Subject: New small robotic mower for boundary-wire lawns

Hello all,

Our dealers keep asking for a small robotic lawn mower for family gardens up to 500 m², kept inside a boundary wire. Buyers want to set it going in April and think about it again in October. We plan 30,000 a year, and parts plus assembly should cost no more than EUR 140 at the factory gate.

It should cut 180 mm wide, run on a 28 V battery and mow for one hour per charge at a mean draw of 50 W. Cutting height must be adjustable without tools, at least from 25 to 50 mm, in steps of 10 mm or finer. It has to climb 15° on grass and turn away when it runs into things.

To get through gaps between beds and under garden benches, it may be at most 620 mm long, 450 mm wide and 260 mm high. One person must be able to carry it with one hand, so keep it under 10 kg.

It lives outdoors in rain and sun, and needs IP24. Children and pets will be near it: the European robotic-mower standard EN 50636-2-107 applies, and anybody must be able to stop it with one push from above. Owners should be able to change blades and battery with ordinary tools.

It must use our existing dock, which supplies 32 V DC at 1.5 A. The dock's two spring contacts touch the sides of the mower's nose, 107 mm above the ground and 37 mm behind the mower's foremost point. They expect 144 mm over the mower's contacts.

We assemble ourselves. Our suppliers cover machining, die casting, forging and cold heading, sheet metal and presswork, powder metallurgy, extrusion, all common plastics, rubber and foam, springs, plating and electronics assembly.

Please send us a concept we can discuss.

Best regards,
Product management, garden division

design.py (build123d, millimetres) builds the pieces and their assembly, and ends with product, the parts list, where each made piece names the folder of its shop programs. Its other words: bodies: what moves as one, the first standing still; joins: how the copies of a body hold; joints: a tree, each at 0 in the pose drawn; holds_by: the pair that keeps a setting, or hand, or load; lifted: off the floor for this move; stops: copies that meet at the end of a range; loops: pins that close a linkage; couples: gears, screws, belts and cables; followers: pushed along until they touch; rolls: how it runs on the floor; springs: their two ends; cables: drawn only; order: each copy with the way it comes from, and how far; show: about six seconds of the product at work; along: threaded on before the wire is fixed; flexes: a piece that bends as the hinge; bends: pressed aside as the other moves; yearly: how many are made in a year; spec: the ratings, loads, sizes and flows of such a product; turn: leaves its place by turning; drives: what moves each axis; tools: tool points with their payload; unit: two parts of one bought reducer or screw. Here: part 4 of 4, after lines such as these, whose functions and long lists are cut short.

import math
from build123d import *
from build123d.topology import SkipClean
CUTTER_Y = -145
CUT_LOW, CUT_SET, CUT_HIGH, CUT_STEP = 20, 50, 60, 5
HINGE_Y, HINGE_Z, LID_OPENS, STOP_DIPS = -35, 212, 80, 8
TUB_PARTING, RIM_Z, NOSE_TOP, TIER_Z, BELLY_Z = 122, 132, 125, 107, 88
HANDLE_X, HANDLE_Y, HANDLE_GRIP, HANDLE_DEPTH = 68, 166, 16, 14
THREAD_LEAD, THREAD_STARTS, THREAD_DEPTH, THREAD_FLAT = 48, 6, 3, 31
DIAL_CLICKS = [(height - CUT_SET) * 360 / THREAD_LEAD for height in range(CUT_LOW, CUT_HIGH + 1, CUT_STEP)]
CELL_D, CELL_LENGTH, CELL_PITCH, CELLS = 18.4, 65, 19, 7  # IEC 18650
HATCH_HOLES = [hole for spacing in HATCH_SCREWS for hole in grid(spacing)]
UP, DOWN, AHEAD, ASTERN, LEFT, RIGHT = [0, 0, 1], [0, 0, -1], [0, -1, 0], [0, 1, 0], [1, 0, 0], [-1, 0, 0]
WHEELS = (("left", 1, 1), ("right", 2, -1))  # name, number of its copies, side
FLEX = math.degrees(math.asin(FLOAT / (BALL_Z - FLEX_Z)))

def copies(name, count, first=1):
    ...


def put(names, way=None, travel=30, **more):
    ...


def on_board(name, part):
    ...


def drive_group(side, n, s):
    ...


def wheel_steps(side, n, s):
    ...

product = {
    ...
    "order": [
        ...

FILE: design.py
        *(step for side, n, s in WHEELS for step in (drive_group(side, n, s), put(f"@{side} drive", [s, 0, 0], 110), put(copies("Mount screw", 4, 4 * n - 3), [s, 0, 0]))),
        {"group": "charger", "steps": [put("Charger board-1"), put(on_board("Charger", "socket"), UP)]}, put("@charger", UP, 50), put(copies("Charger screw", 4), UP),
        {"group": "cutter", "steps": [put("Motor cup-1"), put("Motor seal-1", UP, 130), put("Cutter motor-1, Cutter rotor-1", UP, 150), put(copies("Motor screw", 4), DOWN),
                                      put("Height nut-1", UP, THREAD_LEAD, lead=THREAD_LEAD, at=[0, CUTTER_Y, 0])]},
        put("Detent spring-1", UP), put("Detent ball-1", UP), put("@cutter", UP, 110), put("Height dial-1", UP, 50), put(copies("Dial screw", 3), UP, 50), put("Dial seal-1", UP),
        {"group": "caster wheel", "steps": [put("Caster half-1"), put("Caster half-2", RIGHT)]},
        {"group": "caster", "steps": [put("Caster fork-1"), put("Caster stem-1", UP), put("Lift magnet-1", UP), put("@caster wheel", DOWN, 60), put("Caster axle-1", RIGHT, 80), put("Axle nut-1", LEFT)]},
        put("@caster", DOWN, 70), put("Stem clip-1", path=[[-10, 0, 0], [0, 0, 20]]), put("Stem cap-1", UP),
        {"group": "main board", "steps": [put("Main board-1"), put(on_board("Main", "socket"), UP)]}, put("@main board", UP, 50), put(copies("Main board screw", 6), UP),
        {"group": "front board", "steps": [put("Front board-1"), put(on_board("Front", "socket"), UP)]}, put("@front board", UP), put(copies("Front board screw", 4), UP),
        *({"group": f"Hall board {k}", "steps": [put(f"Hall board-{k}"), put(on_board(f"Hall board-{k}", "socket"), way)]} for k, way in enumerate((DOWN, DOWN, UP), 1)),
        put("@Hall board 3", UP), put(copies("Hall board screw", 2, 5), UP),
        put(on_board(("Main", "Charger", "Front", "Hall board-3"), "plug"), UP),
        {"group": "keypad board", "steps": [put("Keypad board-1"), put(on_board("Keypad", "socket"), DOWN)]},
        {"group": "lid", "steps": [put("Lid-1"), put("Lid magnet-1", DOWN)]},
        {"group": "cover", "steps": [
            put("Cover-1"), put("Rim gasket-1", DOWN), put("Keypad-1", DOWN, 70), put("@keypad board", DOWN, 70), put(copies("Keypad screw", 4), DOWN, 70),
            *(put(f"@Hall board {k}", DOWN, 70) for k in (1, 2)), put(copies("Hall board screw", 4), DOWN, 70), put(on_board(("Keypad", "Hall board-1", "Hall board-2"), "plug"), DOWN, 70),
            *(put(f"Stop switch-{k}, Stop plunger-{k}", UP) for k in (1, 2)), put("Buffer-1", UP),
            put(copies("Rain pin seal", 2), UP), put(copies("Rain pin", 2), UP), put(copies("Ring terminal", 2, 3), DOWN, 70), put(copies("Terminal nut", 2, 3), DOWN, 70), put("Main switch-1, Catch magnet-1, Stop spring-1", UP),
            put("Stop button-1", UP, 45), put("@lid", UP, 40), put("Hinge pin-1", LEFT, 115), put(copies("Post spring", 4), UP), put(copies("Ball stud", 4), UP)]},
        put("@cover", UP, 100), put(copies("Cover screw", 12), UP),
        put("Cup seal-1", DOWN, 40), put("Shield-1", DOWN, 100), put(copies("Shield screw", 6), DOWN), put("Nose guard-1", DOWN, 70), put(copies("Guard screw", 2), DOWN, 40),
        put("Cutter hub-1", DOWN), put("Set screw-1", LEFT, 25), put("End washer-1", DOWN), put("End screw-1", DOWN),
        {"group": "disc", "steps": [put("Cutter disc-1"), put(copies("Insert", 3), DOWN), put(copies("Blade", 3), DOWN), put(copies("Blade screw", 3), DOWN)]},
        put("@disc", DOWN, 40), put(copies("Disc screw", 3), DOWN),
        {"group": "battery", "steps": [
            *({"group": f"cell {k}", "steps": [put(f"Cell-{k}"), put(f"Cell ring-{k}", ASTERN if k % 2 else AHEAD)]} for k in range(1, CELLS + 1)),
            put("Battery case-1"), put([*(f"@cell {k}" for k in range(1, CELLS + 1)), "Protection module-1"], UP), put([*copies("Cell link", CELLS - 1), *copies("End tab", 2)], UP), put("Battery case-2", UP)]},
        put("@battery", DOWN, 40), put("Pack plug-1", DOWN, 40),
        {"group": "hatch", "steps": [put("Hatch-1"), put("Hatch gasket-1, Battery pad-1", UP)]}, put("@hatch", DOWN), put(copies("Hatch screw", len(HATCH_HOLES)), DOWN),
        *(step for wheel in WHEELS for step in wheel_steps(*wheel)),
        {"group": "shell", "steps": [put("Shell-1"), put(copies("Post socket", 4), DOWN, 70), put(copies("Bump magnet", 2), DOWN, 70), put(copies("Bump cap", 2), DOWN, 70), put("Panel-1", UP, 50), put(copies("Panel screw", 8), DOWN, 90)]},
        put("@shell", UP, 180),
    ],
    "show": [
        {"move": {"lid": LID_OPENS}, "seconds": 0.7},
        {"move": {"dial": DIAL_CLICKS[2]}, "seconds": 0.9},
        {"move": {"lid": 0, "caster.turn": 180}, "seconds": 0.7},
        {"move": {"roll": 600, "cutter": -2880}, "seconds": 1.8, "steady": True},
        {"move": {"float": FLEX}, "seconds": 0.2},
        {"move": {"roll": 350, "cutter": -4320, "float": 0, "caster.turn": 0}, "seconds": 1, "steady": True},
        {"move": {"stop": STOP_DIPS}, "seconds": 0.4},
        {"move": {"stop": 0}, "seconds": 0.3},
    ],
    "spec": {"size": [390, None, None], "grams": 8500, "volts": 28, "watts": 50, "ip": 24, "run_hours": 1,
             "work": [{"drive": "dial", "by": "hand", "out": "cut height", "travel": CUT_HIGH - CUT_LOW, "newtons": 10}],
             "loads": [{"on": "Tub-1", "newtons": 170, "way": UP, "at": [0, HANDLE_Y - HANDLE_GRIP / 2, TUB_PARTING - HANDLE_DEPTH]}, {"joint": "stop", "newtons": 50}]},
}
